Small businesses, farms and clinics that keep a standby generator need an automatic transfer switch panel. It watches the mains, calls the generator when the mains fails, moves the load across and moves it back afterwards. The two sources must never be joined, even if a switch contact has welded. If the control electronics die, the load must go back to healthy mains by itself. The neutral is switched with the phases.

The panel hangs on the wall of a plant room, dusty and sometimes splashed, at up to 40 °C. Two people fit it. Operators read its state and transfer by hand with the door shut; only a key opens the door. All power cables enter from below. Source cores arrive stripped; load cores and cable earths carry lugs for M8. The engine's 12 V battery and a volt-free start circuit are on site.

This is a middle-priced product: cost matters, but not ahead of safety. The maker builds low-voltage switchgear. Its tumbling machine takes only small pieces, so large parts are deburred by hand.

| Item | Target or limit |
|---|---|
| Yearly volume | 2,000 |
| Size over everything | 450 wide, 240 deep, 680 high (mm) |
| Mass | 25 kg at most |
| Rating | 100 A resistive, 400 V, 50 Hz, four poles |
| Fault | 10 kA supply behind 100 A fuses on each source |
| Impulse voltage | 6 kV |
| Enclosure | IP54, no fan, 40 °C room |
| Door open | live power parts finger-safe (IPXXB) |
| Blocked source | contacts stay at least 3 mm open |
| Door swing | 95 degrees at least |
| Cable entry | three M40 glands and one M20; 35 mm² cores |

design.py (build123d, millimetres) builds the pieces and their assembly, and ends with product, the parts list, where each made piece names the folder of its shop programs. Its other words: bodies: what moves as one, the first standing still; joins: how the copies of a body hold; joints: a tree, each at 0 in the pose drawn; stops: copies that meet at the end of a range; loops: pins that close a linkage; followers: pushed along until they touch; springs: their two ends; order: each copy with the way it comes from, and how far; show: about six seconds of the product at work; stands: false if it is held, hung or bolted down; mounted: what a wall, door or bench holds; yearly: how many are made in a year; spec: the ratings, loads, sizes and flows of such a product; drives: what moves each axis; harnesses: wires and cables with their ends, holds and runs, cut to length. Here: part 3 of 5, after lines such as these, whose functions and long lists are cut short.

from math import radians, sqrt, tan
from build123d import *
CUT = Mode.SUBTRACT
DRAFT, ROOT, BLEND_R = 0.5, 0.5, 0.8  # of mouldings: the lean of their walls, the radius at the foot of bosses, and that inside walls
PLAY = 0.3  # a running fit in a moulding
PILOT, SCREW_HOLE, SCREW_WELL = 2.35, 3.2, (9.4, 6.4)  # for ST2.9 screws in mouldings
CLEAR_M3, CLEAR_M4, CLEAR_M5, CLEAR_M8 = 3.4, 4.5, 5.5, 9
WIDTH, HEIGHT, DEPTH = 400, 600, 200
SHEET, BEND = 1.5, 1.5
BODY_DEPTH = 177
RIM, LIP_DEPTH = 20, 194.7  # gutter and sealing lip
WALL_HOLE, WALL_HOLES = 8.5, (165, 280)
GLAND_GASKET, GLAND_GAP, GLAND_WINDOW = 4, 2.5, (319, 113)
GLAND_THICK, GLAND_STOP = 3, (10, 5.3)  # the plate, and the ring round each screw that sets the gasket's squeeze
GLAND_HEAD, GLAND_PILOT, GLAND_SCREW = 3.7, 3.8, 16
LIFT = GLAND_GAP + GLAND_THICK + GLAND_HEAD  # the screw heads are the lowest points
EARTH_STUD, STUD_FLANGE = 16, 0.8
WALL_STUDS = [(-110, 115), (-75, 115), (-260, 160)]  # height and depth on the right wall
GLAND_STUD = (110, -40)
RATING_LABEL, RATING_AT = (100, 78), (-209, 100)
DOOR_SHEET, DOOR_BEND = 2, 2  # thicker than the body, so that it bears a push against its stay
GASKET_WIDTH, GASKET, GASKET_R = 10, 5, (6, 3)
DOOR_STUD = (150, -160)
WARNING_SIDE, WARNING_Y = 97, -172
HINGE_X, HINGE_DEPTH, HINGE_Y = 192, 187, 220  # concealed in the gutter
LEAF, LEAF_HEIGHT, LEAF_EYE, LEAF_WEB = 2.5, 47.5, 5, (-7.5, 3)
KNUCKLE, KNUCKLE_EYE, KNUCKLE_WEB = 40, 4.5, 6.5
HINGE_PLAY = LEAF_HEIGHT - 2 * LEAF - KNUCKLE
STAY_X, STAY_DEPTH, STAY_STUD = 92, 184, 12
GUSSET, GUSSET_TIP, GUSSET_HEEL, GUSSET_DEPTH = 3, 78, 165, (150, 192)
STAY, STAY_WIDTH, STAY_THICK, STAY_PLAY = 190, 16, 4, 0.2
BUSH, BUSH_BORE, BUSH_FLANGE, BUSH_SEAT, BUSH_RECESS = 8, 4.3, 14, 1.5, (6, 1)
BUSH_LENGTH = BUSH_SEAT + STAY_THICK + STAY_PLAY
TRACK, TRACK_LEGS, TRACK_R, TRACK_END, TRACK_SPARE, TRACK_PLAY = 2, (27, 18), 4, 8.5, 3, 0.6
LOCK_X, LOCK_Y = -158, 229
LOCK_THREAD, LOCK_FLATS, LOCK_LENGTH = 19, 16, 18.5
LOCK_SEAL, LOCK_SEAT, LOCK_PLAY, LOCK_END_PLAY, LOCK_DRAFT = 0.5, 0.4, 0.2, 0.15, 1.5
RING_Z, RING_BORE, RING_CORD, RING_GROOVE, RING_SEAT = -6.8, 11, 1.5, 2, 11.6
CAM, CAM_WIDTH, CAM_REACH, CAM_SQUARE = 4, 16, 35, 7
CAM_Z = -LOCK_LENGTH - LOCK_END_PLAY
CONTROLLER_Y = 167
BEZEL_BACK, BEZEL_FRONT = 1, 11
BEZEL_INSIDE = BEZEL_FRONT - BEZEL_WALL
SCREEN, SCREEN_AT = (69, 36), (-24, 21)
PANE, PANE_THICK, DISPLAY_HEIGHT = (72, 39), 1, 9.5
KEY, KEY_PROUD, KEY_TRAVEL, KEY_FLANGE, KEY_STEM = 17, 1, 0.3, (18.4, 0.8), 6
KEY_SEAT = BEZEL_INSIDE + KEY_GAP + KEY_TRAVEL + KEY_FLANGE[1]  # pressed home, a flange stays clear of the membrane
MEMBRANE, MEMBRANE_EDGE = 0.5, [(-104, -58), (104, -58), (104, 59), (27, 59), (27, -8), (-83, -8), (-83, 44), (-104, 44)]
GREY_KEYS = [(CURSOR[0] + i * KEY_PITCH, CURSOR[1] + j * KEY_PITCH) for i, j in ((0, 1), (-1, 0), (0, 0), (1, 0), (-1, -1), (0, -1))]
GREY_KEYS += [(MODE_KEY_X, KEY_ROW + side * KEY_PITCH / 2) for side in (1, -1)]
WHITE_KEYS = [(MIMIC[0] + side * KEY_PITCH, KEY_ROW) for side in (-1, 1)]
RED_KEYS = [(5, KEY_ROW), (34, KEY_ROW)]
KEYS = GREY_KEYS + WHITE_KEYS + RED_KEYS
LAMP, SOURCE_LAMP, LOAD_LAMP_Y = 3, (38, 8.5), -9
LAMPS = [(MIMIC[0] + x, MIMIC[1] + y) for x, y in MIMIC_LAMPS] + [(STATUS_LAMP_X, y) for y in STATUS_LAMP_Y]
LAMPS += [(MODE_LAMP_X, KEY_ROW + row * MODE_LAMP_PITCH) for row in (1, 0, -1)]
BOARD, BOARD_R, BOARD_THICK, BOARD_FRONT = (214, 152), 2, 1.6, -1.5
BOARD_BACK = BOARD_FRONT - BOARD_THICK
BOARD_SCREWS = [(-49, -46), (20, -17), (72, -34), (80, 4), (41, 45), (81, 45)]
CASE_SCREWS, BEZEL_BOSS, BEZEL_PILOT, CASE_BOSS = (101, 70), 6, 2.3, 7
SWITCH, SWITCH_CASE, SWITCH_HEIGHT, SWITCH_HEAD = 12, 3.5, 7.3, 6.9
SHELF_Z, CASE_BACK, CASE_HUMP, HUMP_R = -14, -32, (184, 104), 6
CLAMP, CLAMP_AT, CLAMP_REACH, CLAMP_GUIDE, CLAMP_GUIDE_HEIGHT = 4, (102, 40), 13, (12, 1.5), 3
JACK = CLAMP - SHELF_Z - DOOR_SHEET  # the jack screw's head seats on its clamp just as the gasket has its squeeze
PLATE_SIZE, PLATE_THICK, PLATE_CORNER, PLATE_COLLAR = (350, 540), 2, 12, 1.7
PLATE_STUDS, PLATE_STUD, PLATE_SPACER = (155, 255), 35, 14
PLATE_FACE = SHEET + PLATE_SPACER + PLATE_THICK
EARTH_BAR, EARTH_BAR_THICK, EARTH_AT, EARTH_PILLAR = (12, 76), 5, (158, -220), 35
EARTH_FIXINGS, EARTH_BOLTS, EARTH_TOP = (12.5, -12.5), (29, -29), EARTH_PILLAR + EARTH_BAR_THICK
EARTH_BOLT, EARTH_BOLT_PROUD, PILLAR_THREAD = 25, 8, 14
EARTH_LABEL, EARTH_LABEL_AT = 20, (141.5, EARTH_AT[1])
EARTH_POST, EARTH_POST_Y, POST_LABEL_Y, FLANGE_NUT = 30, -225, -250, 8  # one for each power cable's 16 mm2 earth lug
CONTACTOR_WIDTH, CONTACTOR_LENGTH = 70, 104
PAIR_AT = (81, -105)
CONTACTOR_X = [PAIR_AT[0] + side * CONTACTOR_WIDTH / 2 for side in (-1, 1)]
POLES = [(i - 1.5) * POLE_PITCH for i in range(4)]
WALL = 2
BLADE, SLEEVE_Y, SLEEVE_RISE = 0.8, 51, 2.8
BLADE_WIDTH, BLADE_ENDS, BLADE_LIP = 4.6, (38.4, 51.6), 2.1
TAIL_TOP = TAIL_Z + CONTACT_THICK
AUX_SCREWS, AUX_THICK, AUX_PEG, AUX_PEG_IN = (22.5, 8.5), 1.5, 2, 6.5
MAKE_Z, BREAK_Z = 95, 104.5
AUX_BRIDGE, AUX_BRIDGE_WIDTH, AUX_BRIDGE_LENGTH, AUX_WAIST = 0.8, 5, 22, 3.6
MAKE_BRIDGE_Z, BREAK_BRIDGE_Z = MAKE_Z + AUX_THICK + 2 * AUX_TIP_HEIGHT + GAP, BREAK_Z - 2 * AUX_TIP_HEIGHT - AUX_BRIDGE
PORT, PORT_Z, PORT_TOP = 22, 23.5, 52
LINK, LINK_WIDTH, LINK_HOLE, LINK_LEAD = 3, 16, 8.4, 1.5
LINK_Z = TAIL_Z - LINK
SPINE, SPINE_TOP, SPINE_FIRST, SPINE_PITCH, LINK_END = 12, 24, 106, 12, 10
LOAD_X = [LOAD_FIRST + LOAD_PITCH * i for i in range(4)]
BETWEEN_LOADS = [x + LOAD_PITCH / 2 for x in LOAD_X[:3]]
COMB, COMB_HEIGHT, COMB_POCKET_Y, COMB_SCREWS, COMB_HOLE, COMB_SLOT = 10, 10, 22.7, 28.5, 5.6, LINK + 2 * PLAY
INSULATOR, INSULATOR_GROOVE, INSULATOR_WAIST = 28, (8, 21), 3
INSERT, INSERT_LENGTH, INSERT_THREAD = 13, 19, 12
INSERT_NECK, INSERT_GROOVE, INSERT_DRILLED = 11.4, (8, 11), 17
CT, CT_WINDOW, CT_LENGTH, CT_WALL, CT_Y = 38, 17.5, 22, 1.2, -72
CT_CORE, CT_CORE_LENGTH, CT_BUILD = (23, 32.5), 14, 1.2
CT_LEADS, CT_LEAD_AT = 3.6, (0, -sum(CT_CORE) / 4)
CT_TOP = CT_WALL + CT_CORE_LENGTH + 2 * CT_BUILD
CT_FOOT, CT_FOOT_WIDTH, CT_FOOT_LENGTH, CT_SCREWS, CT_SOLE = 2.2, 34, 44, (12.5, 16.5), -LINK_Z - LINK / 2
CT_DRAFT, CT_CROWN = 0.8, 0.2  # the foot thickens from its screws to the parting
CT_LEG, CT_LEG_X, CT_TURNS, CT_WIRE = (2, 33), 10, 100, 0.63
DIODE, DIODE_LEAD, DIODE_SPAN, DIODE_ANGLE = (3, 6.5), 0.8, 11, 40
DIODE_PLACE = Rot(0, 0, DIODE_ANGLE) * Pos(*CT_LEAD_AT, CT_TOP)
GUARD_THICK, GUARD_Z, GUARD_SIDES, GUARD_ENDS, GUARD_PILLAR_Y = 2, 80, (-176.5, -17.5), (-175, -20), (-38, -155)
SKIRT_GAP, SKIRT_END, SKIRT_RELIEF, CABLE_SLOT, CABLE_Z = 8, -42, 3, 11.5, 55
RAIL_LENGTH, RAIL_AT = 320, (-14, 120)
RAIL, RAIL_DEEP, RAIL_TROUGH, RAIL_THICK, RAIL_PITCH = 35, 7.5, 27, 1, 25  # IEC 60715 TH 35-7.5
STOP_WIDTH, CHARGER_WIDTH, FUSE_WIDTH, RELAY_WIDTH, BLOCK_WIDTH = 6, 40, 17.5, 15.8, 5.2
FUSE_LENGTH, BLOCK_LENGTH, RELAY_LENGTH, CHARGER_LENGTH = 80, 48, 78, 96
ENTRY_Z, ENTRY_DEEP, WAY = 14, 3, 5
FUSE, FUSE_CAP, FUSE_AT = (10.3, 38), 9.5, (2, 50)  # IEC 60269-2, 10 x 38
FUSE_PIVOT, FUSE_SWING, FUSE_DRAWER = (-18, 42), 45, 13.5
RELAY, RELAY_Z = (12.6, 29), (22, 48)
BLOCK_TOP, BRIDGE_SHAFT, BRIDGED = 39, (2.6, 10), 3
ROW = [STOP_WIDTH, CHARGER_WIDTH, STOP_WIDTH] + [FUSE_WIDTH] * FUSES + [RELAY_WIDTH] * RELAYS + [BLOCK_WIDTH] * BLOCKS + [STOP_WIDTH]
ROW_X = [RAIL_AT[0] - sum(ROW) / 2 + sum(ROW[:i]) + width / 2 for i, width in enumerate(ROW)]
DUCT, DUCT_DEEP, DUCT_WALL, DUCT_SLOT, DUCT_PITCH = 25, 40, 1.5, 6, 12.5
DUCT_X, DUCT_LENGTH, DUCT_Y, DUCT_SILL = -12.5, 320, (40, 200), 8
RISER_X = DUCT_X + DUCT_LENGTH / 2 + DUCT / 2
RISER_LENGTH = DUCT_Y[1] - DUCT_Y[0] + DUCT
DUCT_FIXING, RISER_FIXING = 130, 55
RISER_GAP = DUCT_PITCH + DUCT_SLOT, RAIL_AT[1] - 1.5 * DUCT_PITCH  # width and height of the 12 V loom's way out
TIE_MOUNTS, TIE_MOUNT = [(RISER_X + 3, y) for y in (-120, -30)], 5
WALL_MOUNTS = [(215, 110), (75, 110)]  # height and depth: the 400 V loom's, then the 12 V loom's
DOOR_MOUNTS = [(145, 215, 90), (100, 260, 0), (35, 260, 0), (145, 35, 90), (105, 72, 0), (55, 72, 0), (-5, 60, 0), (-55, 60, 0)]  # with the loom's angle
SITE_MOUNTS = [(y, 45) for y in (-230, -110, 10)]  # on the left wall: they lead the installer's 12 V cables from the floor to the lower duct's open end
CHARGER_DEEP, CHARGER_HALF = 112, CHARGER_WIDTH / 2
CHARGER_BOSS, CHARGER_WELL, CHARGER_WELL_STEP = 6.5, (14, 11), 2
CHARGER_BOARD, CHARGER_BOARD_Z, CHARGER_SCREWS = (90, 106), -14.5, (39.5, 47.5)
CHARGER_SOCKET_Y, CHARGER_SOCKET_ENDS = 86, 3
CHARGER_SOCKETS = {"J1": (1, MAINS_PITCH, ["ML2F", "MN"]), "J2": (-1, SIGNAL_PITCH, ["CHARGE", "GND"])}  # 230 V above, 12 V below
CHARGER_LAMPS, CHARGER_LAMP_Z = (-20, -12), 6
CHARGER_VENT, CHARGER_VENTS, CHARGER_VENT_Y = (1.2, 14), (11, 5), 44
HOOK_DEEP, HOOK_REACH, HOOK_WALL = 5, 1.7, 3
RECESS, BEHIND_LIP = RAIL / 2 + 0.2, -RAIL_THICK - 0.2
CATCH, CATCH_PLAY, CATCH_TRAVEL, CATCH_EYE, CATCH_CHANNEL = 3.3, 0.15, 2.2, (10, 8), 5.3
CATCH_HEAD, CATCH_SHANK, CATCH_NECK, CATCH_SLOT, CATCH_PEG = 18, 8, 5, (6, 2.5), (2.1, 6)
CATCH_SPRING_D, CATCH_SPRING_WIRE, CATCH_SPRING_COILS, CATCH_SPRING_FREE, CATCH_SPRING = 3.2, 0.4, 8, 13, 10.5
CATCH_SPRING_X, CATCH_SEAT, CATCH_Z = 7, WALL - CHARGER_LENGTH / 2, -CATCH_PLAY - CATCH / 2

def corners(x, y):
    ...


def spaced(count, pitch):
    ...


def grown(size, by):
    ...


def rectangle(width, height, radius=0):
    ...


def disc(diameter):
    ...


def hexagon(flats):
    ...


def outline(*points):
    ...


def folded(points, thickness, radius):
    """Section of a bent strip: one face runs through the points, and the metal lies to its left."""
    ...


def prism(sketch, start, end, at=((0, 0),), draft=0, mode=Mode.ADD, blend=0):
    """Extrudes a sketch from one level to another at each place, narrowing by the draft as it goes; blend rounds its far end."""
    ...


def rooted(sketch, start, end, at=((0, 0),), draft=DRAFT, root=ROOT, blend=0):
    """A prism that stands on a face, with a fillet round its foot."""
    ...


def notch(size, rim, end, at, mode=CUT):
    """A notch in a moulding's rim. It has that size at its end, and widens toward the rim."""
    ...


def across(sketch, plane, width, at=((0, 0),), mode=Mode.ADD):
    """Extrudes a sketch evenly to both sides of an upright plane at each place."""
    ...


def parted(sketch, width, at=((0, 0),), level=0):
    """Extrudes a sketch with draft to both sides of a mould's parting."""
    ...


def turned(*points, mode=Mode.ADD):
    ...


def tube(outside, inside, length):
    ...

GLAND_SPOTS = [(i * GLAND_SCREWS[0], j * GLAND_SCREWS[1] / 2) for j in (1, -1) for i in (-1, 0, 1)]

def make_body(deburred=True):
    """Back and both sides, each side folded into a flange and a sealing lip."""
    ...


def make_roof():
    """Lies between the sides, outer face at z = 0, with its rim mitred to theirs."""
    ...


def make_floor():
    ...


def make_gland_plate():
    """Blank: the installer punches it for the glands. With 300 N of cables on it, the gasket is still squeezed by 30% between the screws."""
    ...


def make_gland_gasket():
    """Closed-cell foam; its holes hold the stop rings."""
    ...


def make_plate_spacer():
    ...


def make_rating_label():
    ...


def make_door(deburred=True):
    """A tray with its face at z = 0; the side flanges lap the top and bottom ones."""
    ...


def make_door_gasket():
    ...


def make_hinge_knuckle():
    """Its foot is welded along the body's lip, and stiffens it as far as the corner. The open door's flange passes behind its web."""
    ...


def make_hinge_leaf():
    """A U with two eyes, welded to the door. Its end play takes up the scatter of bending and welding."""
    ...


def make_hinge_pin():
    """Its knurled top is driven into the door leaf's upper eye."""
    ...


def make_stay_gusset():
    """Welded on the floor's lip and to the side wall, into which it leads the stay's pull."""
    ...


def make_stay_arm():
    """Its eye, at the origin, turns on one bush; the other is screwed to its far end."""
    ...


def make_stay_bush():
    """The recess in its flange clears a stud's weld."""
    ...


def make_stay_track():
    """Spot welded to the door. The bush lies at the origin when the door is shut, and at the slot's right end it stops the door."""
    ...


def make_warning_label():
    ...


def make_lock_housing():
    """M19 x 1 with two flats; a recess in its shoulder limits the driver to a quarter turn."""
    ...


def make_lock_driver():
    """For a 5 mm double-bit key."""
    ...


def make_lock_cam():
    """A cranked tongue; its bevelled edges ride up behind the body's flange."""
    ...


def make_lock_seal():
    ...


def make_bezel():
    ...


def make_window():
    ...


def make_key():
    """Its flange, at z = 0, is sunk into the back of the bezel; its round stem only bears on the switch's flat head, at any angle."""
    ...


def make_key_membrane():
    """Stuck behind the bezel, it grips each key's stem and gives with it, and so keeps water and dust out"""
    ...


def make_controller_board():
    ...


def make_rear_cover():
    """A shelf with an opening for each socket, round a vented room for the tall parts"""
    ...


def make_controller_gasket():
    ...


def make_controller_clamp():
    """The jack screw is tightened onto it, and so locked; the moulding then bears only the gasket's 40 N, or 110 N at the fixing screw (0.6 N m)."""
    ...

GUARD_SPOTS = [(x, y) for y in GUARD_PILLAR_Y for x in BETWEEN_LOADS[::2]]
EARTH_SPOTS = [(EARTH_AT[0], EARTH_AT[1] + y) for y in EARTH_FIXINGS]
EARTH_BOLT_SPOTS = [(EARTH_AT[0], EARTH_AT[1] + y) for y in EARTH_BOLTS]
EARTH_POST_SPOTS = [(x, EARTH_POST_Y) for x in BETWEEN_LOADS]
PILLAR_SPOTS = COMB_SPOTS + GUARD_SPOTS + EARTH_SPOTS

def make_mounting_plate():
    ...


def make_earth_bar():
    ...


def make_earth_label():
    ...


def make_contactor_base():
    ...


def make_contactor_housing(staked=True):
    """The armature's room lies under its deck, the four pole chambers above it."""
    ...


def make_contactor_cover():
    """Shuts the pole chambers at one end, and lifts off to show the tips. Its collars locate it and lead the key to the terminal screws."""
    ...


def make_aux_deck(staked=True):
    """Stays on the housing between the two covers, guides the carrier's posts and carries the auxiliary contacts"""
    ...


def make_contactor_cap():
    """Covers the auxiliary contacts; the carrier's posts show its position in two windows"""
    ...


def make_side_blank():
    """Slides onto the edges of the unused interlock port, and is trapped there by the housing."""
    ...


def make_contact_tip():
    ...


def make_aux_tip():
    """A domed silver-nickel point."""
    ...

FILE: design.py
def make_link_comb():
    """One of two like halves, which meet at z = 0 and hold the four spines apart in a short circuit. Unscrewed, they slide off their pillars with the links."""
    with BuildPart() as comb:
        prism(rectangle(COMB, 2 * COMB_SCREWS + COMB, 3.5), 0, COMB_HEIGHT, draft=DRAFT)
        comb_slots(CUT)
        prism(rectangle(COMB - 2 * WALL, SPINE_PITCH - COMB_SLOT - 2 * WALL, 1), COMB_HEIGHT, WALL, [(0, y) for y in spaced(3, SPINE_PITCH)], DRAFT, CUT, blend=ROOT)
        prism(rectangle(COMB - 2 * WALL, WALL, 0.8), 0, COMB_HEIGHT - WALL, [(0, COMB_POCKET_Y), (0, -COMB_POCKET_Y)], DRAFT, CUT, blend=ROOT)
        prism(disc(COMB_HOLE), 0, COMB_HEIGHT, [(0, COMB_SCREWS), (0, -COMB_SCREWS)], DRAFT, CUT)
    return comb.part


def comb_slots(mode=Mode.ADD):
    notch((COMB + 1, COMB_SLOT), 0, SPINE / 2, [(0, y) for y in spaced(4, SPINE_PITCH)], mode)


def insert_blank():
    """Hexagon bar with a groove that keys it in the resin."""
    start, end = INSERT_GROOVE
    with BuildPart() as blank:
        extrude(hexagon(INSERT), INSERT_LENGTH)
        turned((INSERT_NECK / 2, start), (INSERT, start), (INSERT, end), (INSERT_NECK / 2, end), mode=CUT)
    return blank.part


def make_insulator_insert():
    with BuildPart() as insert:
        add(insert_blank())
        turned((0, 0), (4, 0), (4, INSERT_THREAD), (3.4, INSERT_THREAD), (3.4, INSERT_DRILLED - 2), (0, INSERT_DRILLED), mode=CUT)
    return insert.part


def make_insulator():
    """Two grooves lengthen its creepage path."""
    foot, deep, (start, end) = INSULATOR / 2, INSULATOR_WAIST, INSULATOR_GROOVE
    half = [(foot - 1, 0), (foot, 1), (foot, start), (foot - deep, start + deep), (foot - deep, end - deep), (foot, end)]
    with BuildPart() as insulator:
        turned((0, 0), *half, *[(r, LINK_Z - z) for r, z in half[::-1]], (0, LINK_Z))
        with Locations(Location(), Location((0, 0, LINK_Z), (180, 0, 0))):
            add(insert_blank(), mode=CUT)
    return insulator.part


def ct_room(mode):
    """The ring-shaped room in a current transformer's case."""
    inner, outer, lean = CT_WINDOW / 2 + CT_WALL, CT / 2 - CT_WALL, 0.2
    with BuildSketch(mode=Mode.PRIVATE) as section:
        Polygon((inner + lean, CT_WALL), (outer - lean, CT_WALL), (outer, CT_LENGTH), (inner, CT_LENGTH), align=None)
        fillet(section.vertices().group_by(Axis.Y)[0], CT_WALL / 2)
    revolve(Plane.XZ * section.sketch, Axis.Z, mode=mode)


def make_ct_case():
    """A ring cup on two legs and a foot; its window takes a 16 x 3 bar."""
    middle, toe, instep = CT_LENGTH / 2, CT_FOOT_LENGTH / 2, CT_FOOT + CT_CROWN
    with BuildSketch() as front:
        Circle(CT / 2 + 0.2)
        with Locations(*[(side * CT_LEG_X, CT_SOLE + CT_FOOT + CT_LEG[1] / 2) for side in (1, -1)]):
            Rectangle(*CT_LEG)
        with Locations((0, CT_SOLE + instep)):
            Rectangle(CT_FOOT_WIDTH - 2 * WALL, CT_FOOT / 2, align=(Align.CENTER, Align.MAX))
        fillet(front.vertices().filter_by_position(Axis.X, -CT_LEG_X - CT_LEG[0], CT_LEG_X + CT_LEG[0]), BLEND_R)  # both ends of the legs
    with BuildPart() as case:
        for end in (0, CT_LENGTH):
            prism(front.sketch, middle, end, draft=CT_DRAFT)
        half = [(0, toe), (instep - toe * tan(radians(CT_DRAFT)), toe)]
        across(outline(*half, (instep, 0), *[(y, -z) for y, z in half[::-1]]), Plane.YZ, CT_FOOT_WIDTH, [(0, CT_SOLE, middle)])
        across(disc(CLEAR_M4), Plane.XZ, 3 * CT_FOOT, [(side * CT_SCREWS[0], CT_SOLE, middle + side * CT_SCREWS[1]) for side in (1, -1)], CUT)
        ct_room(CUT)
        prism(disc(CT_WINDOW + 0.4), 0, CT_LENGTH, draft=DRAFT, mode=CUT)
    return case.part


def make_ct_core():
    return tube(CT_CORE[1], CT_CORE[0], CT_CORE_LENGTH)


def make_ct_winding():
    """100 A to 1 A."""
    with BuildPart() as winding:
        with BuildSketch(Plane.XZ):
            with Locations((sum(CT_CORE) / 4, CT_CORE_LENGTH / 2)):
                section = ((CT_CORE[1] - CT_CORE[0]) / 2, CT_CORE_LENGTH)
                RectangleRounded(*grown(section, CT_BUILD), CT_BUILD)
                Rectangle(*section, mode=CUT)
        revolve(axis=Axis.Z)
        prism(rectangle(3, 2), CT_CORE_LENGTH, CT_CORE_LENGTH + CT_BUILD, [CT_LEAD_AT], mode=CUT)  # gap between start and finish
    return winding.part


def make_ct_potting():
    diode = make_clamp_diode()
    with BuildPart() as potting:
        ct_room(Mode.ADD)
        prism(disc(CT), CT_TOP, CT_LENGTH - 0.5, mode=Mode.INTERSECT)
        prism(disc(CT_LEADS), CT_TOP, CT_LENGTH, [CT_LEAD_AT], mode=CUT)  # it sets round the leads
        add(DIODE_PLACE * diode, mode=CUT)
    return potting.part


def make_touch_guard():
    """A hood over the load studs, their lugs and the links' bare ends (IPXXB). Its slots go over the 35 mm2 cables"""
    (left, right), (bottom, top), hem, fold = GUARD_SIDES, GUARD_ENDS, SKIRT_GAP - GUARD_Z, 2 * GUARD_THICK
    start, middle, width, face = bottom + fold + SKIRT_RELIEF, (left + right) / 2, right - left - 2 * fold, GUARD_THICK
    with BuildPart() as guard:
        across(folded([(right, hem), (right, face), (left, face), (left, hem)], GUARD_THICK, GUARD_THICK), Plane.XZ, SKIRT_END - start, [(0, (SKIRT_END + start) / 2)])
        prism(rectangle(width, top - bottom), -face, 2 * face, [(middle, (top + bottom) / 2)], mode=CUT)
        across(folded([(top, face), (bottom, face), (bottom, hem)], GUARD_THICK, GUARD_THICK), Plane.YZ, width, [(middle, 0)])
        with BuildSketch(Plane.XZ.offset(-bottom)):
            with Locations(*[(x, hem) for x in LOAD_X]):
                SlotCenterToCenter(2 * (CABLE_Z - SKIRT_GAP), CABLE_SLOT, rotation=90)
        extrude(amount=-GUARD_THICK, mode=CUT)
        prism(disc(CLEAR_M5), 0, GUARD_THICK, GUARD_SPOTS, mode=CUT)
    return guard.part


# ---------------------------------------------------------------- Battery charger

CHARGER_SPOTS = [(x, CHARGER_DEEP / 2 + y) for x, y in corners(*CHARGER_SCREWS)]


def rail_hook():
    """From the rail's face round its lip: for TH 35 (IEC 60715)."""
    return [(RECESS, 0), (RECESS, BEHIND_LIP), (RECESS - HOOK_REACH, BEHIND_LIP), (RECESS - HOOK_REACH, BEHIND_LIP - 0.8), (RECESS + 0.4, -HOOK_DEEP)]


def charger_notches(side, mode=Mode.ADD):
    """In the rim of the shell on that side: vents, sockets, the catch's guides and, in the case, the lamps' windows."""
    end, board, through = (CHARGER_LENGTH - WALL) / 2, CHARGER_BOARD_Z + BOARD_THICK, WALL + 1
    vents = [(x, CHARGER_VENT_Y + y) for x in (end, -end) for y in spaced(*CHARGER_VENTS)]
    notch((through, CHARGER_VENT[0]), 0, side * CHARGER_VENT[1], vents, mode)
    for way, pitch, nets in CHARGER_SOCKETS.values():
        notch((through, len(nets) * pitch + CHARGER_SOCKET_ENDS), 0, board + (side > 0) * 2 * pitch + side * 0.5, [(way * end, CHARGER_SOCKET_Y)], mode)
    for x, width in ((-RECESS - WALL / 2, CATCH_HEAD), (-end, CATCH_NECK)):
        notch((through, CATCH + 2 * CATCH_PLAY), 0, side * (width / 2 + CATCH_PLAY), [(x, CATCH_Z)], mode)
    if side < 0:
        notch((LAMP + PLAY, through), 0, board + CHARGER_LAMP_Z - LAMP / 2 - PLAY, [(x, CHARGER_DEEP - WALL / 2) for x in CHARGER_LAMPS], mode)


def charger_shell(side):
    """A tray with a fixed hook above the rail and a channel for the catch below it."""
    end, floor = CHARGER_LENGTH / 2, side * (CHARGER_HALF - WALL)
    with BuildSketch(mode=Mode.PRIVATE) as rim:
        Polygon((-end, CHARGER_DEEP), (-end, -CATCH_CHANNEL), (-RECESS, -CATCH_CHANNEL), (-RECESS, 0), *rail_hook(),
                (RECESS + HOOK_WALL, -HOOK_DEEP), (RECESS + HOOK_WALL, 0), (end, 0), (end, CHARGER_DEEP), align=None)
        fillet(rim.vertices().group_by(Axis.Y)[-1], 3)
    prism(rim.sketch, 0, side * CHARGER_HALF, draft=DRAFT)
    prism(rectangle(*grown((CHARGER_LENGTH, CHARGER_DEEP), -WALL), 1.2), 0, floor, [(0, CHARGER_DEEP / 2)], DRAFT, CUT, blend=BLEND_R)
    prism(rectangle(end - RECESS - 2 * WALL + 0.1, CATCH + 2 * CATCH_PLAY), 0, floor, [(-(end + RECESS) / 2, CATCH_Z)], DRAFT, CUT)
    charger_notches(side, CUT)


def make_charger_case():
    with BuildPart() as case:
        charger_shell(-1)
        rooted(disc(CHARGER_BOSS), WALL - CHARGER_HALF, CHARGER_BOARD_Z, CHARGER_SPOTS, 1)
        prism(disc(PILOT), CHARGER_BOARD_Z, 0.7 * WALL - CHARGER_HALF, CHARGER_SPOTS, DRAFT, CUT)
    return case.part


def make_charger_cover():
    """Its stepped screw wells clamp the board onto the case's bosses."""
    board, (outside, inside) = CHARGER_BOARD_Z + BOARD_THICK, CHARGER_WELL
    with BuildPart() as cover:
        charger_shell(1)
        prism(rectangle(outside, outside, 2), CHARGER_HALF, CHARGER_WELL_STEP, CHARGER_SPOTS, DRAFT)
        prism(disc(SCREW_WELL[0]), CHARGER_WELL_STEP, board, CHARGER_SPOTS, DRAFT, blend=1)
        prism(rectangle(inside, inside, 1.5), CHARGER_HALF, CHARGER_WELL_STEP + WALL, CHARGER_SPOTS, DRAFT, CUT, blend=BLEND_R)
        prism(disc(SCREW_WELL[1]), CHARGER_HALF, board + WALL, CHARGER_SPOTS, DRAFT, CUT)
        prism(disc(SCREW_HOLE), board, board + WALL, CHARGER_SPOTS, mode=CUT)
    return cover.part


def make_charger_board():
    with BuildPart() as board:
        extrude(rectangle(*CHARGER_BOARD, BOARD_R), BOARD_THICK)
        prism(disc(SCREW_HOLE), 0, BOARD_THICK, corners(*CHARGER_SCREWS), mode=CUT)
    return board.part


def make_charger_catch():
    """Springs up behind the rail's lower lip; a screwdriver in its eye draws it back. It has the rail devices' axes."""
    face, back, nose = -CATCH_PLAY, -CATCH_PLAY - CATCH, HOOK_REACH - RECESS
    shoulder, eye = CATCH_SEAT + CATCH_SPRING, -CHARGER_LENGTH / 2
    steps = ((CATCH_EYE[0], eye - CATCH_EYE[1], eye), (CATCH_NECK, eye, CATCH_SEAT + CATCH_TRAVEL),
             (CATCH_SHANK, CATCH_SEAT + CATCH_TRAVEL, shoulder), (CATCH_HEAD, shoulder, nose))
    half = [(width / 2, y) for width, *ends in steps for y in ends]
    with BuildPart() as catch:
        parted(outline(*half, *[(-x, y) for x, y in half[::-1]]), CATCH, level=CATCH_Z)
        for end in (face, back):
            prism(rectangle(*CATCH_SLOT, ROOT), end, CATCH_Z, [(0, eye - CATCH_EYE[1] / 2)], DRAFT, CUT)
        # The nose passes behind the lip, and its lead-in rides over it
        prism(rectangle(CATCH_HEAD, 2 * HOOK_REACH), face, BEHIND_LIP, [(0, nose)], mode=CUT)
        across(outline((nose, back), (nose, CATCH_Z), (nose - HOOK_REACH, back)), Plane.YZ, CATCH_HEAD, mode=CUT)
        across(disc(CATCH_PEG[0]), Plane.XZ, CATCH_PEG[1], [(side * CATCH_SPRING_X, shoulder, CATCH_Z) for side in (1, -1)])
    return catch.part


def make_catch_spring():
    """3.7 N as fitted."""
    return tube(CATCH_SPRING_D, CATCH_SPRING_D - 2 * CATCH_SPRING_WIRE, CATCH_SPRING)


# ---------------------------------------------------------------- Bought parts

PAN_HEADS = {2.2: (4.2, 1.8), 2.9: (5.5, 2.4), 3: (5.6, 2.4), 3.5: (6.6, 2.9), 4: (8, 3.1), 4.8: (9.5, GLAND_HEAD), 5: (9.5, 3.7)}
HEXAGONS = {4: (7, 2.8, 3.2), 5: (8, 3.5, 4.7), 6: (10, 4, 5.2), 8: (13, 5.3, 6.8)}  # across flats, head, nut
CAP_HEADS = {5: (8.5, 4), 6: (10, 5)}  # head, key
WASHERS = {4: (9, 4.3, 0.8), 5: (10, 5.3, 1), 6: (12, 6.4, 1.6), 8: (16, 8.4, 1.6)}
CONICAL, SPLIT = (18, 8.4, 2), {4: (7.6, 4.1, 0.9), 5: (9.2, 5.1, 1.2)}  # DIN 6796 and DIN 127, pressed flat
WIDE_WASHER, LOCKING_RING = (12, 4.3, 1), 1.8


def shank(size, length, pointed=False):
    tip, taper = (0.1 * size, 0.8 * size) if pointed else (size / 2 - min(0.12 * size, 0.6), min(0.12 * size, 0.6))
    turned((0, 0), (size / 2, 0), (size / 2, taper - length), (tip, -length), (0, -length))


def chamfered_hexagon(flats, height):
    corner, edge = flats * 0.58, flats * 0.06
    extrude(hexagon(flats), height)
    turned((0, 0), (flats / 2 - 0.05, 0), (corner, edge), (corner, height - edge), (flats / 2 - 0.05, height), (0, height), mode=Mode.INTERSECT)


def make_pan_screw(size, length, pointed=False):
    head, height = PAN_HEADS[size]
    with BuildPart() as screw:
        turned((0, 0), (head / 2, 0), (head / 2, 0.5 * height), (0.32 * head, height), (0, height))
        shank(size, length, pointed)
        for slot in ((0.5 * head, 0.12 * head), (0.12 * head, 0.5 * head)):
            prism(rectangle(*slot), 0.45 * height, height, mode=CUT)
    return screw.part


def make_countersunk_screw(size, length, head):
    with BuildPart() as screw:
        turned((0, 0), (head / 2, 0), (0, -head / 2))
        shank(size, length)
        for slot in ((0.5 * head, 0.12 * head), (0.12 * head, 0.5 * head)):
            prism(rectangle(*slot), 0, -0.2 * head, mode=CUT)
    return screw.part


def make_cap_screw(size, length):
    head, key = CAP_HEADS[size]
    with BuildPart() as screw:
        turned((0, 0), (head / 2, 0), (head / 2, 0.9 * size), (0.45 * head, size), (0, size))
        shank(size, length)
        prism(hexagon(key), 0.45 * size, size, mode=CUT)
    return screw.part


def make_bolt(size, length):
    with BuildPart() as bolt:
        chamfered_hexagon(*HEXAGONS[size][:2])
        shank(size, length)
    return bolt.part


def make_nut(size, flats=None, height=None):
    flats, height = flats or HEXAGONS[size][0], height or HEXAGONS[size][2]
    with BuildPart() as nut:
        chamfered_hexagon(flats, height)
        extrude(disc(size), height, mode=CUT)
    return nut.part


def make_locking_nut(size):
    flats, _, height = HEXAGONS[size]
    with BuildPart() as nut:
        add(make_nut(size))
        turned((size / 2, height), (0.47 * flats, height), (0.4 * flats, height + LOCKING_RING), (size / 2, height + LOCKING_RING))
    return nut.part


def make_flange_nut():
    with BuildPart() as nut:
        add(make_nut(8, height=FLANGE_NUT))
        turned((4, 0), (8.9, 0), (8.9, 1.2), (6, 2.4), (4, 2.4))
    return nut.part

def make_flange_bolt(length):
    with BuildPart() as bolt:
        chamfered_hexagon(HEXAGONS[8][0], 8)
        turned((0, 0), (8.9, 0), (8.9, 1.2), (6, 2.4), (0, 2.4))
        shank(8, length)
    return bolt.part


def make_washer(size):
    return tube(*WASHERS[size])


def make_wide_washer():
    return tube(*WIDE_WASHER)


def make_gland_stop():
    return tube(*GLAND_STOP, GLAND_GAP)


def make_conical_washer():
    return tube(*CONICAL)


def make_split_washer(size):
    outside, _, thickness = SPLIT[size]
    with BuildPart() as washer:
        add(tube(*SPLIT[size]))
        prism(rectangle(outside, 0.5), 0, thickness, [(outside / 2, 0)], mode=CUT)
    return washer.part


def make_rod(size, length):
    with BuildPart() as rod:
        shank(size, length)
    return rod.part


def make_weld_stud(size, length):
    with BuildPart() as stud:
        turned((0, 0), (size / 2 + 0.75, 0), (size / 2 + 0.75, STUD_FLANGE), (size / 2, STUD_FLANGE), (size / 2, length - 0.6), (size / 2 - 0.6, length), (0, length))
    return stud.part


def make_dowel(size, length):
    with BuildPart() as dowel:
        extrude(disc(size), length)
        chamfer(dowel.edges().filter_by(GeomType.CIRCLE), size / 10)
    return dowel.part


def make_pillar(size, flats, length):
    with BuildPart() as pillar:
        chamfered_hexagon(flats, length)
        prism(disc(size), 0, PILLAR_THREAD, mode=CUT)
        prism(disc(size), length, length - PILLAR_THREAD, mode=CUT)
    return pillar.part


def make_o_ring():
    with BuildPart() as ring:
        Torus((RING_BORE + RING_CORD) / 2, RING_CORD / 2)
    return ring.part


def make_wall_plug():
    hole = WALL_HOLE / 2
    with BuildPart() as plug:
        turned((0, -1), (hole + 2, -1), (hole + 2, 0), (hole, 0), (hole, SHEET), (hole + 0.4, SHEET), (hole - 0.8, SHEET + 2), (0, SHEET + 2))
    return plug.part


def make_display():
    with BuildPart() as display:
        prism(rectangle(*grown(SCREEN, 5), 1), 0, DISPLAY_HEIGHT - 2)
        prism(rectangle(*grown(SCREEN, 3)), DISPLAY_HEIGHT - 2, DISPLAY_HEIGHT)
    return display.part


def make_switch_case():
    with BuildPart() as case:
        extrude(rectangle(SWITCH, SWITCH, 0.5), SWITCH_CASE)
        prism(disc(SWITCH_HEAD + 0.1), 1, SWITCH_CASE, mode=CUT)
        prism(rectangle(2, 1), 0, 0.3, corners(SWITCH / 2 + 0.8, 2.5))
    return case.part


def make_switch_plunger():
    with BuildPart() as plunger:
        prism(disc(SWITCH_HEAD), 1 + KEY_TRAVEL, SWITCH_HEIGHT)
    return plunger.part


def make_light_pipe():
    with BuildPart() as pipe:
        prism(disc(LAMP + 0.1), BOARD_FRONT + 1.5, BEZEL_FRONT)
        prism(disc(LAMP + 0.4), BEZEL_FRONT, BEZEL_FRONT + 0.3, draft=30)
    return pipe.part


def make_rail():
    lip = RAIL_DEEP - RAIL_THICK
    right = [(RAIL_TROUGH / 2, 0), (RAIL_TROUGH / 2, lip), (RAIL / 2, lip)]
    with BuildPart() as rail:
        across(folded([(-y, z) for y, z in right[::-1]] + right, RAIL_THICK, 0.8), Plane.YZ, RAIL_LENGTH)
        with BuildSketch():
            with GridLocations(RAIL_PITCH, 0, RAIL_LENGTH // RAIL_PITCH, 1):
                SlotOverall(15, 5.3)
        extrude(amount=RAIL_THICK, mode=CUT)
    return rail.part


def rail_device(width, side, ways=()):
    """A body on a foot for a 35 mm rail (IEC 60715), with z = 0 on the rail's face and a wire entry and screw well at each end of each way."""
    end, shoulder = side[0]
    half = [*rail_hook(), (end, -HOOK_DEEP), *side]
    across(outline(*half, *[(-y, z) for y, z in half[::-1]]), Plane.YZ, width)
    if ways:
        bore = min(width / len(ways) - 1.2, 7)
        across(disc(bore), Plane.XZ, 2 * ENTRY_DEEP, [(x, y, ENTRY_Z) for x in ways for y in (end, -end)], CUT)
        screws = [(x, y) for x in ways for y in (end - 6, 6 - end)]
        prism(disc(bore - 0.5), shoulder - 4, shoulder + 5, screws, mode=CUT)
        prism(rectangle(bore - 1.2, 0.7), shoulder - 5, shoulder, screws, mode=CUT)


def make_fuse_holder():
    with BuildPart() as holder:
        rail_device(FUSE_WIDTH, [(FUSE_LENGTH / 2, 40), (22.5, 44), (22.5, 58)], [0])
        across(outline((-23, 44), (-21.5, 38), (21.3, 38), (21.3, 58), (-23, 58)), Plane.YZ, FUSE_DRAWER + 0.3, mode=CUT)
        across(disc(3.1), Plane.YZ, FUSE_WIDTH, [(0, *FUSE_PIVOT)], CUT)
    return holder.part


def make_fuse_carrier():
    """Tips out of its holder, and the link slides out of its top."""
    y, z = FUSE_AT
    with BuildPart() as carrier:
        across(outline((-20.5, 41), (-19, 39.5), (20.5, 39.5), (20.5, 58), (21, 65), (17, 65), (13, 60), (-20.5, 60)), Plane.YZ, FUSE_DRAWER)
        across(disc(3), Plane.YZ, FUSE_WIDTH - 0.5, [(0, *FUSE_PIVOT)])
        across(disc(FUSE[0] + 0.2), Plane.XZ, FUSE[1], [(0, y, z)], CUT)
        across(rectangle(FUSE_CAP - 2, 6, 1), Plane.YZ, FUSE_DRAWER, [(0, y + side * (FUSE[1] / 2 - 6), z) for side in (1, -1)], CUT)  # for the holder's clips
    return carrier.part


def make_fuse_link():
    diameter, length = FUSE
    with BuildPart() as link:
        across(disc(diameter - 0.8), Plane.XZ, length)
        across(disc(diameter), Plane.XZ, FUSE_CAP, [(0, side * (length - FUSE_CAP) / 2) for side in (1, -1)])
    return link.part


def make_relay_socket():
    with BuildPart() as socket:
        rail_device(RELAY_WIDTH, [(RELAY_LENGTH / 2, 34), (19, 34), (16, RELAY_Z[0])], [-WAY, 0, WAY])
    return socket.part


def make_relay():
    with BuildPart() as relay:
        prism(rectangle(*RELAY, 1), *RELAY_Z)
    return relay.part


def make_relay_clip():
    seat, top = RELAY_Z
    with BuildPart() as clip:
        prism(rectangle(6, RELAY[1] + 2.6), seat, top + 1.2)
        prism(rectangle(6, RELAY[1] + 0.2), seat, top, mode=CUT)
        prism(rectangle(6, 2), top, top + 5, [(0, RELAY[1] / 2 - 1)])
    return clip.part


def make_terminal_block():
    with BuildPart() as block:
        rail_device(BLOCK_WIDTH, [(BLOCK_LENGTH / 2, 30), (12, 32), (10, BLOCK_TOP)], [0])
        prism(rectangle(BRIDGE_SHAFT[0], BRIDGE_SHAFT[0]), BLOCK_TOP - BRIDGE_SHAFT[1], BLOCK_TOP, mode=CUT)
    return block.part


def make_terminal_bridge():
    prong, deep = BRIDGE_SHAFT
    with BuildPart() as comb:
        prism(rectangle(BRIDGED * BLOCK_WIDTH - 1, 4, 0.5), 0, 4)
        prism(rectangle(prong + 0.1, prong + 0.1), 1 - deep, 0, [((i - (BRIDGED - 1) / 2) * BLOCK_WIDTH, 0) for i in range(BRIDGED)])
    return comb.part


def make_end_stop():
    with BuildPart() as stop:
        rail_device(STOP_WIDTH, [(22, 18), (12, 28)])
    return stop.part


def duct(length, fixing):
    """Slotted wiring duct along x; the lid's beads snap into the necks of its fingers."""
    side = DUCT / 2
    half = [(side, 0), (side, DUCT_DEEP - 7), (side - 1.7, DUCT_DEEP - 5), (side - 1.7, DUCT_DEEP - 3), (side - 1.1, DUCT_DEEP - 3),
            (side - 1.1, DUCT_DEEP - 1), (side - 3, DUCT_DEEP - 1), (side - 3, DUCT_DEEP - 6), (side - DUCT_WALL, DUCT_DEEP - 8), (side - DUCT_WALL, DUCT_WALL)]
    slots = int(length / DUCT_PITCH / 2)
    across(outline(*half, *[(-y, z) for y, z in half[::-1]]), Plane.YZ, length)
    prism(rectangle(DUCT_SLOT, DUCT), DUCT_SILL, DUCT_DEEP, [(i * DUCT_PITCH, 0) for i in range(-slots, slots + 1)], mode=CUT)
    prism(disc(CLEAR_M4), 0, DUCT_WALL, [(fixing, 0), (-fixing, 0)], mode=CUT)


def make_cross_duct():
    with BuildPart() as cross:
        duct(DUCT_LENGTH, DUCT_FIXING)
    return cross.part


def make_riser_duct():
    """Its fingers are broken out where the cross ducts meet it, and one for a loom."""
    with BuildPart() as riser:
        duct(RISER_LENGTH, RISER_FIXING)
        prism(rectangle(DUCT + 4, DUCT / 2), DUCT_WALL, DUCT_DEEP, [(y - RAIL_AT[1], DUCT / 2) for y in DUCT_Y], mode=CUT)
        prism(rectangle(RISER_GAP[0], DUCT / 2), DUCT_SILL, DUCT_DEEP, [(RISER_GAP[1] - RAIL_AT[1], -DUCT / 2)], mode=CUT)
    return riser.part


def make_duct_lid(length):
    side = DUCT / 2
    half = [(side, 0), (side, -4.5), (side - 1, -4.5), (side - 1.6, -3.6), (side - 1.6, -3), (side - 1, -3), (side - 1, -1)]
    with BuildPart() as lid:
        across(outline(*half, *[(-y, z) for y, z in half[::-1]]), Plane.YZ, length)
    return lid.part


def make_tie_mount():
    with BuildPart() as mount:
        extrude(rectangle(19, 19, 2), 2)
        prism(rectangle(7, 9, 1), 2, TIE_MOUNT)
        prism(rectangle(7, 5), 2, TIE_MOUNT - 1.2, mode=CUT)
    return mount.part


def make_clamp_diode():
    """Holds a current transformer under 8 V when its plug is pulled or a wire breaks."""
    end, axis = DIODE_SPAN / 2, DIODE[0] / 2 - 0.1
    with BuildPart() as diode:
        with BuildLine(Plane.XZ) as leads:
            FilletPolyline((-end, 0), (-end, axis), (end, axis), (end, 0), radius=DIODE_LEAD)
        sweep(Pos(-end, 0) * disc(DIODE_LEAD), leads.line)
        across(disc(DIODE[0]), Plane.YZ, DIODE[1], [(0, 0, axis)])
        split(bisect_by=Plane.XY)
    return diode.part


def make_blade_terminal(diameter, length):
    """Its blade lies on the contact's tail, and its lip hooks behind the pressure plate, so it stays in while the cage is open for the cable."""
    (tip, root), crimp, flare = BLADE_ENDS, 0.42 * diameter, diameter / 2
    with BuildPart() as terminal:
        across(folded([(tip, BLADE_LIP), (tip, 0), (root, 0)], BLADE, PLAY), Plane.YZ, BLADE_WIDTH)
        with BuildSketch(Plane((0, SLEEVE_Y, SLEEVE_RISE))):
            Polygon((0, 0), (crimp, 0), (crimp, 0.45 * length), (flare, 0.6 * length), (flare, length), (0, length), align=None)
        revolve(axis=Axis((0, 0, SLEEVE_RISE), (0, 1, 0)))
        fillet(terminal.edges().group_by(Axis.Y)[-1], 0.6)
    return terminal.part


# ---------------------------------------------------------------- Places

OVER = Rot(180, 0, 0)
CABINET = Pos(0, 0, LIFT + HEIGHT / 2) * Rot(90, 0, 0)
PLATE = CABINET * Pos(0, 0, PLATE_FACE)
DOOR = CABINET * Pos(0, 0, DEPTH)
CONTROLLER = DOOR * Pos(0, CONTROLLER_Y)
GLAND = Pos(0, -BODY_DEPTH / 2, GLAND_HEAD)
HINGES = [Pos(HINGE_X, -HINGE_DEPTH, LIFT + HEIGHT / 2 + side * HINGE_Y - KNUCKLE / 2) for side in (1, -1)]
LEAVES = [hinge * Pos(0, 0, KNUCKLE + LEAF + play) for hinge, play in zip(HINGES, (0, HINGE_PLAY / 2))]  # the upper one carries the door
SILL = Pos(0, 0, LIFT + RIM + SHEET)
STAY_PIVOT = SILL * Pos(STAY_X, -STAY_DEPTH, GUSSET)
STAY_RUNNER = STAY_PIVOT * Pos(-STAY, 0, BUSH_SEAT + STAY_THICK + BUSH_LENGTH)
LOCKS = [DOOR * Pos(LOCK_X, side * LOCK_Y, LOCK_SEAT) for side in (1, -1)]
BONDS = [CABINET * Pos(WIDTH / 2 - SHEET - STUD_FLANGE, y, z) * Rot(0, -90, 0) for y, z in WALL_STUDS]
BONDS += [DOOR * Pos(*DOOR_STUD, -DOOR_SHEET - STUD_FLANGE) * OVER, GLAND * Pos(*GLAND_STUD, GLAND_THICK + STUD_FLANGE)]
CLAMPS = [CONTROLLER * Pos(x, y, SHELF_Z - CLAMP) * Rot(0, 0, 0 if x > 0 else 180) for x, y in corners(*CLAMP_AT)]

CONTACTORS = [PLATE * Pos(x, PAIR_AT[1]) for x in CONTACTOR_X]  # mains, generator
POLE_PLACES = [unit * Pos(x, 0) for unit in CONTACTORS for x in POLES]
ENDS = [pole * Rot(0, 0, turn) for pole in POLE_PLACES for turn in (0, 180)]  # each pole's load end, then its source end
SOURCE_ENDS = ENDS[1::2]
AUX_PLACES = [unit * Pos(side * AUX_SCREWS[0], y, z) * Rot(0, 0, 90 - 90 * side)
              for unit in CONTACTORS for side, z in ((-1, MAKE_Z), (1, BREAK_Z)) for y in (AUX_SCREWS[1], -AUX_SCREWS[1])]
AUX_BRIDGES = [unit * Pos(x, 0, z) for unit in CONTACTORS for x, z in zip(POLES[1:3], (MAKE_BRIDGE_Z, BREAK_BRIDGE_Z))]
AUX_FIXED_TIPS = [place * Pos(POLES[2] - AUX_SCREWS[0], 0) * (Pos(0, 0, AUX_THICK), OVER)[i // 2 % 2] for i, place in enumerate(AUX_PLACES)]
AUX_MOVING_TIPS = [place * Pos(0, side * AUX_SCREWS[1]) * (OVER, Pos(0, 0, AUX_BRIDGE))[i % 2] for i, place in enumerate(AUX_BRIDGES) for side in (1, -1)]
INTERLOCK = PLATE * Pos(*PAIR_AT)
HALVES = [INTERLOCK * Rot(0, 0, turn) for turn in (180, 0)]
TRANSFORMERS = [PLATE * Pos(x, CT_Y - CT_LENGTH / 2, LINK_Z + LINK / 2) * Rot(0, 0, 180) * Rot(90, 0, 0) for x in LOAD_X[:3]]
CHARGER = PLATE * Pos(ROW_X[ROW.index(CHARGER_WIDTH)], RAIL_AT[1], RAIL_DEEP)
CHARGER_SHELLS = CHARGER * Plane.YZ.location
CATCH_SPRINGS = [CHARGER * Pos(side * CATCH_SPRING_X, CATCH_SEAT, CATCH_Z) * Rot(-90, 0, 0) for side in (-1, 1)]
RISER = PLATE * Pos(RISER_X, RAIL_AT[1]) * Rot(0, 0, 90)
MOUNTS = [PLATE * Pos(x, y) for x, y in TIE_MOUNTS]  # the loom runs along each one's y
MOUNTS += [CABINET * Pos(WIDTH / 2 - SHEET, y, z) * Rot(0, -90, 0) for y, z in WALL_MOUNTS]
MOUNTS += [DOOR * Pos(x, y, -DOOR_SHEET) * Rot(0, 0, angle - 90) * OVER for x, y, angle in DOOR_MOUNTS]
LEFT_MOUNTS = [CABINET * Pos(SHEET - WIDTH / 2, y, z) * Rot(0, 90, 0) for y, z in SITE_MOUNTS]


def spots(frame, places, z=0, turn=Location()):
    return [frame * Pos(x, y, z) * turn for x, y in places]


def within(frames, place):
    return [frame * place for frame in frames]


def row_of(width):
    return [x for x, each in zip(ROW_X, ROW) if each == width]


def on_rail(width):
    return spots(PLATE, [(x, RAIL_AT[1]) for x in row_of(width)], RAIL_DEEP)


def each(places, piece):
    return [place * piece for place in places]


if __name__ == "__main__":
    key, tip, aux_tip = make_key(), make_contact_tip(), make_aux_tip()
    washer, nut, block = make_washer(6), make_nut(6), make_terminal_block()
    small_washer, split_washer = make_washer(5), make_split_washer(5)
    washer_top, earth_seat = WASHERS[6][2], EARTH_TOP + WASHERS[5][2] + SPLIT[5][2]
    locked_m4, behind_plate = WASHERS[4][2] + SPLIT[4][2], -PLATE_THICK - SPLIT[5][2]
    blade = Pos(0, 0, TAIL_TOP)

    assembly = Compound(children=[
        CABINET * make_body(),  # Body-1
        Pos(0, 0, LIFT + HEIGHT) * Rot(0, 180, 0) * make_roof(),  # Roof-1
        Pos(0, 0, LIFT) * make_floor(),  # Floor-1
        GLAND * make_gland_plate(),  # Gland plate-1
        GLAND * Pos(0, 0, GLAND_THICK + (GLAND_GAP - GLAND_GASKET) / 2) * make_gland_gasket(),  # Gland gasket-1
        *each(spots(GLAND, GLAND_SPOTS, GLAND_THICK), make_gland_stop()),  # Gland stop
        *each(spots(GLAND, GLAND_SPOTS, 0, OVER), make_pan_screw(4.8, GLAND_SCREW)),  # Gland screw
        *each(spots(CABINET, corners(*WALL_HOLES)), make_wall_plug()),  # Blanking plug
        *each(spots(CABINET, corners(*PLATE_STUDS), SHEET), make_weld_stud(8, PLATE_STUD)),  # Plate stud
        *each(spots(CABINET, corners(*PLATE_STUDS), SHEET), make_plate_spacer()),  # Plate spacer
        *each(spots(PLATE, corners(*PLATE_STUDS)), make_flange_nut()),  # Plate nut
        *each(within(BONDS, Pos(0, 0, -STUD_FLANGE)), make_weld_stud(6, EARTH_STUD)),  # Earth stud
        *each(BONDS, nut),  # Earth stud nut
        *each(within(BONDS, Pos(0, 0, HEXAGONS[6][2])), washer),  # Earth stud washer
        *each(within(BONDS, Pos(0, 0, HEXAGONS[6][2] + washer_top)), nut),  # Earth stud nut
        CABINET * Pos(WIDTH / 2 - SHEET, *RATING_AT) * Rot(0, -90, 0) * make_rating_label(),  # Rating label-1
        *each(MOUNTS + LEFT_MOUNTS, make_tie_mount()),  # Tie mount

        DOOR * make_door(),  # Door-1
        DOOR * Pos(0, 0, -DOOR_SHEET - GASKET) * make_door_gasket(),  # Door gasket-1
        DOOR * Pos(0, WARNING_Y) * make_warning_label(),  # Warning label-1
        *each(HINGES, make_hinge_knuckle()),  # Hinge knuckle
        *each(within(LEAVES, Rot(0, 0, 90) * OVER), make_hinge_leaf()),  # Hinge leaf
        *each(LEAVES, make_hinge_pin()),  # Hinge pin
        SILL * make_stay_gusset(),  # Stay gusset-1
        STAY_PIVOT * make_weld_stud(4, STAY_STUD),  # Stay stud-1
        *each([STAY_PIVOT, STAY_RUNNER * OVER], make_stay_bush()),  # Stay bush
        STAY_PIVOT * Pos(0, 0, BUSH_SEAT) * make_stay_arm(),  # Stay arm-1
        STAY_PIVOT * Pos(0, 0, BUSH_LENGTH) * make_wide_washer(),  # Stay washer-1
        STAY_PIVOT * Pos(0, 0, BUSH_LENGTH + WIDE_WASHER[2]) * make_locking_nut(4),  # Stay nut-1
        STAY_RUNNER * Pos(0, 0, -(BUSH_SEAT + BUSH_LENGTH + TRACK) / 2) * make_stay_track(),  # Stay track-1
        STAY_RUNNER * make_pan_screw(4, 10),  # Stay screw-1
        *each(LOCKS, make_lock_housing()),  # Lock housing
        *each(within(LOCKS, Pos(0, 0, -LOCK_SEAT)), make_lock_seal()),  # Lock seal
        *each(within(LOCKS, Pos(0, 0, -LOCK_SEAT - DOOR_SHEET) * OVER), make_nut(LOCK_THREAD, 22, 4)),  # Lock nut
        *each(LOCKS, make_lock_driver()),  # Lock driver
        *each(within(LOCKS, Pos(0, 0, RING_Z)), make_o_ring()),  # Lock O-ring
        *each(within(LOCKS, Pos(0, 0, CAM_Z)), make_lock_cam()),  # Lock cam
        *each(within(LOCKS, Pos(0, 0, CAM_Z - CAM) * OVER), make_washer(4)),  # Cam washer
        *each(within(LOCKS, Pos(0, 0, CAM_Z - CAM - WASHERS[4][2]) * OVER), make_split_washer(4)),  # Cam lock washer
        *each(within(LOCKS, Pos(0, 0, CAM_Z - CAM - locked_m4) * OVER), make_bolt(4, 10)),  # Cam screw

        CONTROLLER * make_bezel(),  # Bezel-1
        CONTROLLER * make_controller_gasket(),  # Controller gasket-1
        CONTROLLER * Pos(*SCREEN_AT, BEZEL_FRONT - PANE_THICK) * make_window(),  # Window-1
        CONTROLLER * Pos(*SCREEN_AT, BOARD_FRONT) * make_display(),  # Display-1
        *each(spots(CONTROLLER, GREY_KEYS, KEY_SEAT), key),  # Grey key
        *each(spots(CONTROLLER, WHITE_KEYS, KEY_SEAT), key),  # White key
        *each(spots(CONTROLLER, RED_KEYS, KEY_SEAT), key),  # Red key
        CONTROLLER * Pos(0, 0, BEZEL_INSIDE - MEMBRANE) * make_key_membrane(),  # Key membrane-1
        *each(spots(CONTROLLER, KEYS, BOARD_FRONT), make_switch_case()),  # Key switch
        *each(spots(CONTROLLER, KEYS, BOARD_FRONT), make_switch_plunger()),  # Switch plunger
        *each(spots(CONTROLLER, LAMPS), make_light_pipe()),  # Light pipe
        CONTROLLER * Pos(0, 0, BOARD_BACK) * make_controller_board(),  # Controller board-1
        *each(spots(CONTROLLER, BOARD_SCREWS, BOARD_BACK, OVER), make_pan_screw(2.9, 9.5, True)),  # Board screw
        CONTROLLER * make_rear_cover(),  # Rear cover-1
        *each(spots(CONTROLLER, corners(*CASE_SCREWS), SHELF_Z, OVER), make_pan_screw(2.9, 19, True)),  # Rear cover screw
        *each(CLAMPS, make_controller_clamp()),  # Controller clamp
        *each(within(CLAMPS, OVER), make_pan_screw(3.5, 13, True)),  # Clamp screw
        *each(within(CLAMPS, Pos(CLAMP_REACH, 0) * OVER), make_pan_screw(4, JACK)),  # Jack screw

        PLATE * Pos(0, 0, -PLATE_THICK) * make_mounting_plate(),  # Mounting plate-1
        *each(spots(PLATE, [EARTH_LABEL_AT, (BETWEEN_LOADS[1], POST_LABEL_Y)]), make_earth_label()),  # Earth label
        PLATE * Pos(*EARTH_AT, EARTH_PILLAR) * make_earth_bar(),  # Earth bar-1
        *each(spots(PLATE, EARTH_SPOTS), make_pillar(5, 8, EARTH_PILLAR)),  # Earth pillar
        *each(spots(PLATE, PILLAR_SPOTS, -PLATE_THICK, OVER), split_washer),  # Pillar lock washer
        *each(spots(PLATE, PILLAR_SPOTS, behind_plate, OVER), make_pan_screw(5, 16)),  # Pillar screw
        *each(spots(PLATE, EARTH_SPOTS, earth_seat), make_cap_screw(5, 16)),  # Earth bar screw
        *each(spots(PLATE, EARTH_BOLT_SPOTS, EARTH_TOP + EARTH_BOLT_PROUD), make_cap_screw(5, EARTH_BOLT)),  # Earth bolt
        *each(spots(PLATE, EARTH_SPOTS + EARTH_BOLT_SPOTS, EARTH_TOP), small_washer),  # Earth bar washer
        *each(spots(PLATE, EARTH_SPOTS + EARTH_BOLT_SPOTS, EARTH_TOP + WASHERS[5][2]), split_washer),  # Earth lock washer
        *each(spots(PLATE, EARTH_BOLT_SPOTS, earth_seat), make_nut(5)),  # Earth bar nut
        *each(spots(PLATE, EARTH_POST_SPOTS, -PLATE_THICK, OVER), make_flange_bolt(EARTH_POST)),  # Earth post
        *each(spots(PLATE, EARTH_POST_SPOTS), make_flange_nut()),  # Earth post nut
        *each(spots(PLATE, EARTH_POST_SPOTS, FLANGE_NUT), make_washer(8)),  # Earth lug washer
        *each(spots(PLATE, EARTH_POST_SPOTS, FLANGE_NUT + WASHERS[8][2]), make_conical_washer()),  # Earth spring washer
        *each(spots(PLATE, EARTH_POST_SPOTS, FLANGE_NUT + WASHERS[8][2] + CONICAL[2]), make_nut(8)),  # Earth lug nut

        *each(CONTACTORS, make_contactor_base()),  # Contactor base
        *each(CONTACTORS, make_contactor_housing()),  # Contactor housing
        *each([unit * Rot(0, 0, turn) for unit in CONTACTORS for turn in (0, 180)], make_contactor_cover()),  # Contactor cover
        *each(CONTACTORS, make_aux_deck()),  # Aux deck
        *each(CONTACTORS, make_contactor_cap()),  # Contactor cap
        *each(within(HALVES, Pos(CONTACTOR_WIDTH, 0, (PORT_Z + PORT_TOP - 0.1) / 2)), make_side_blank()),  # Side blank
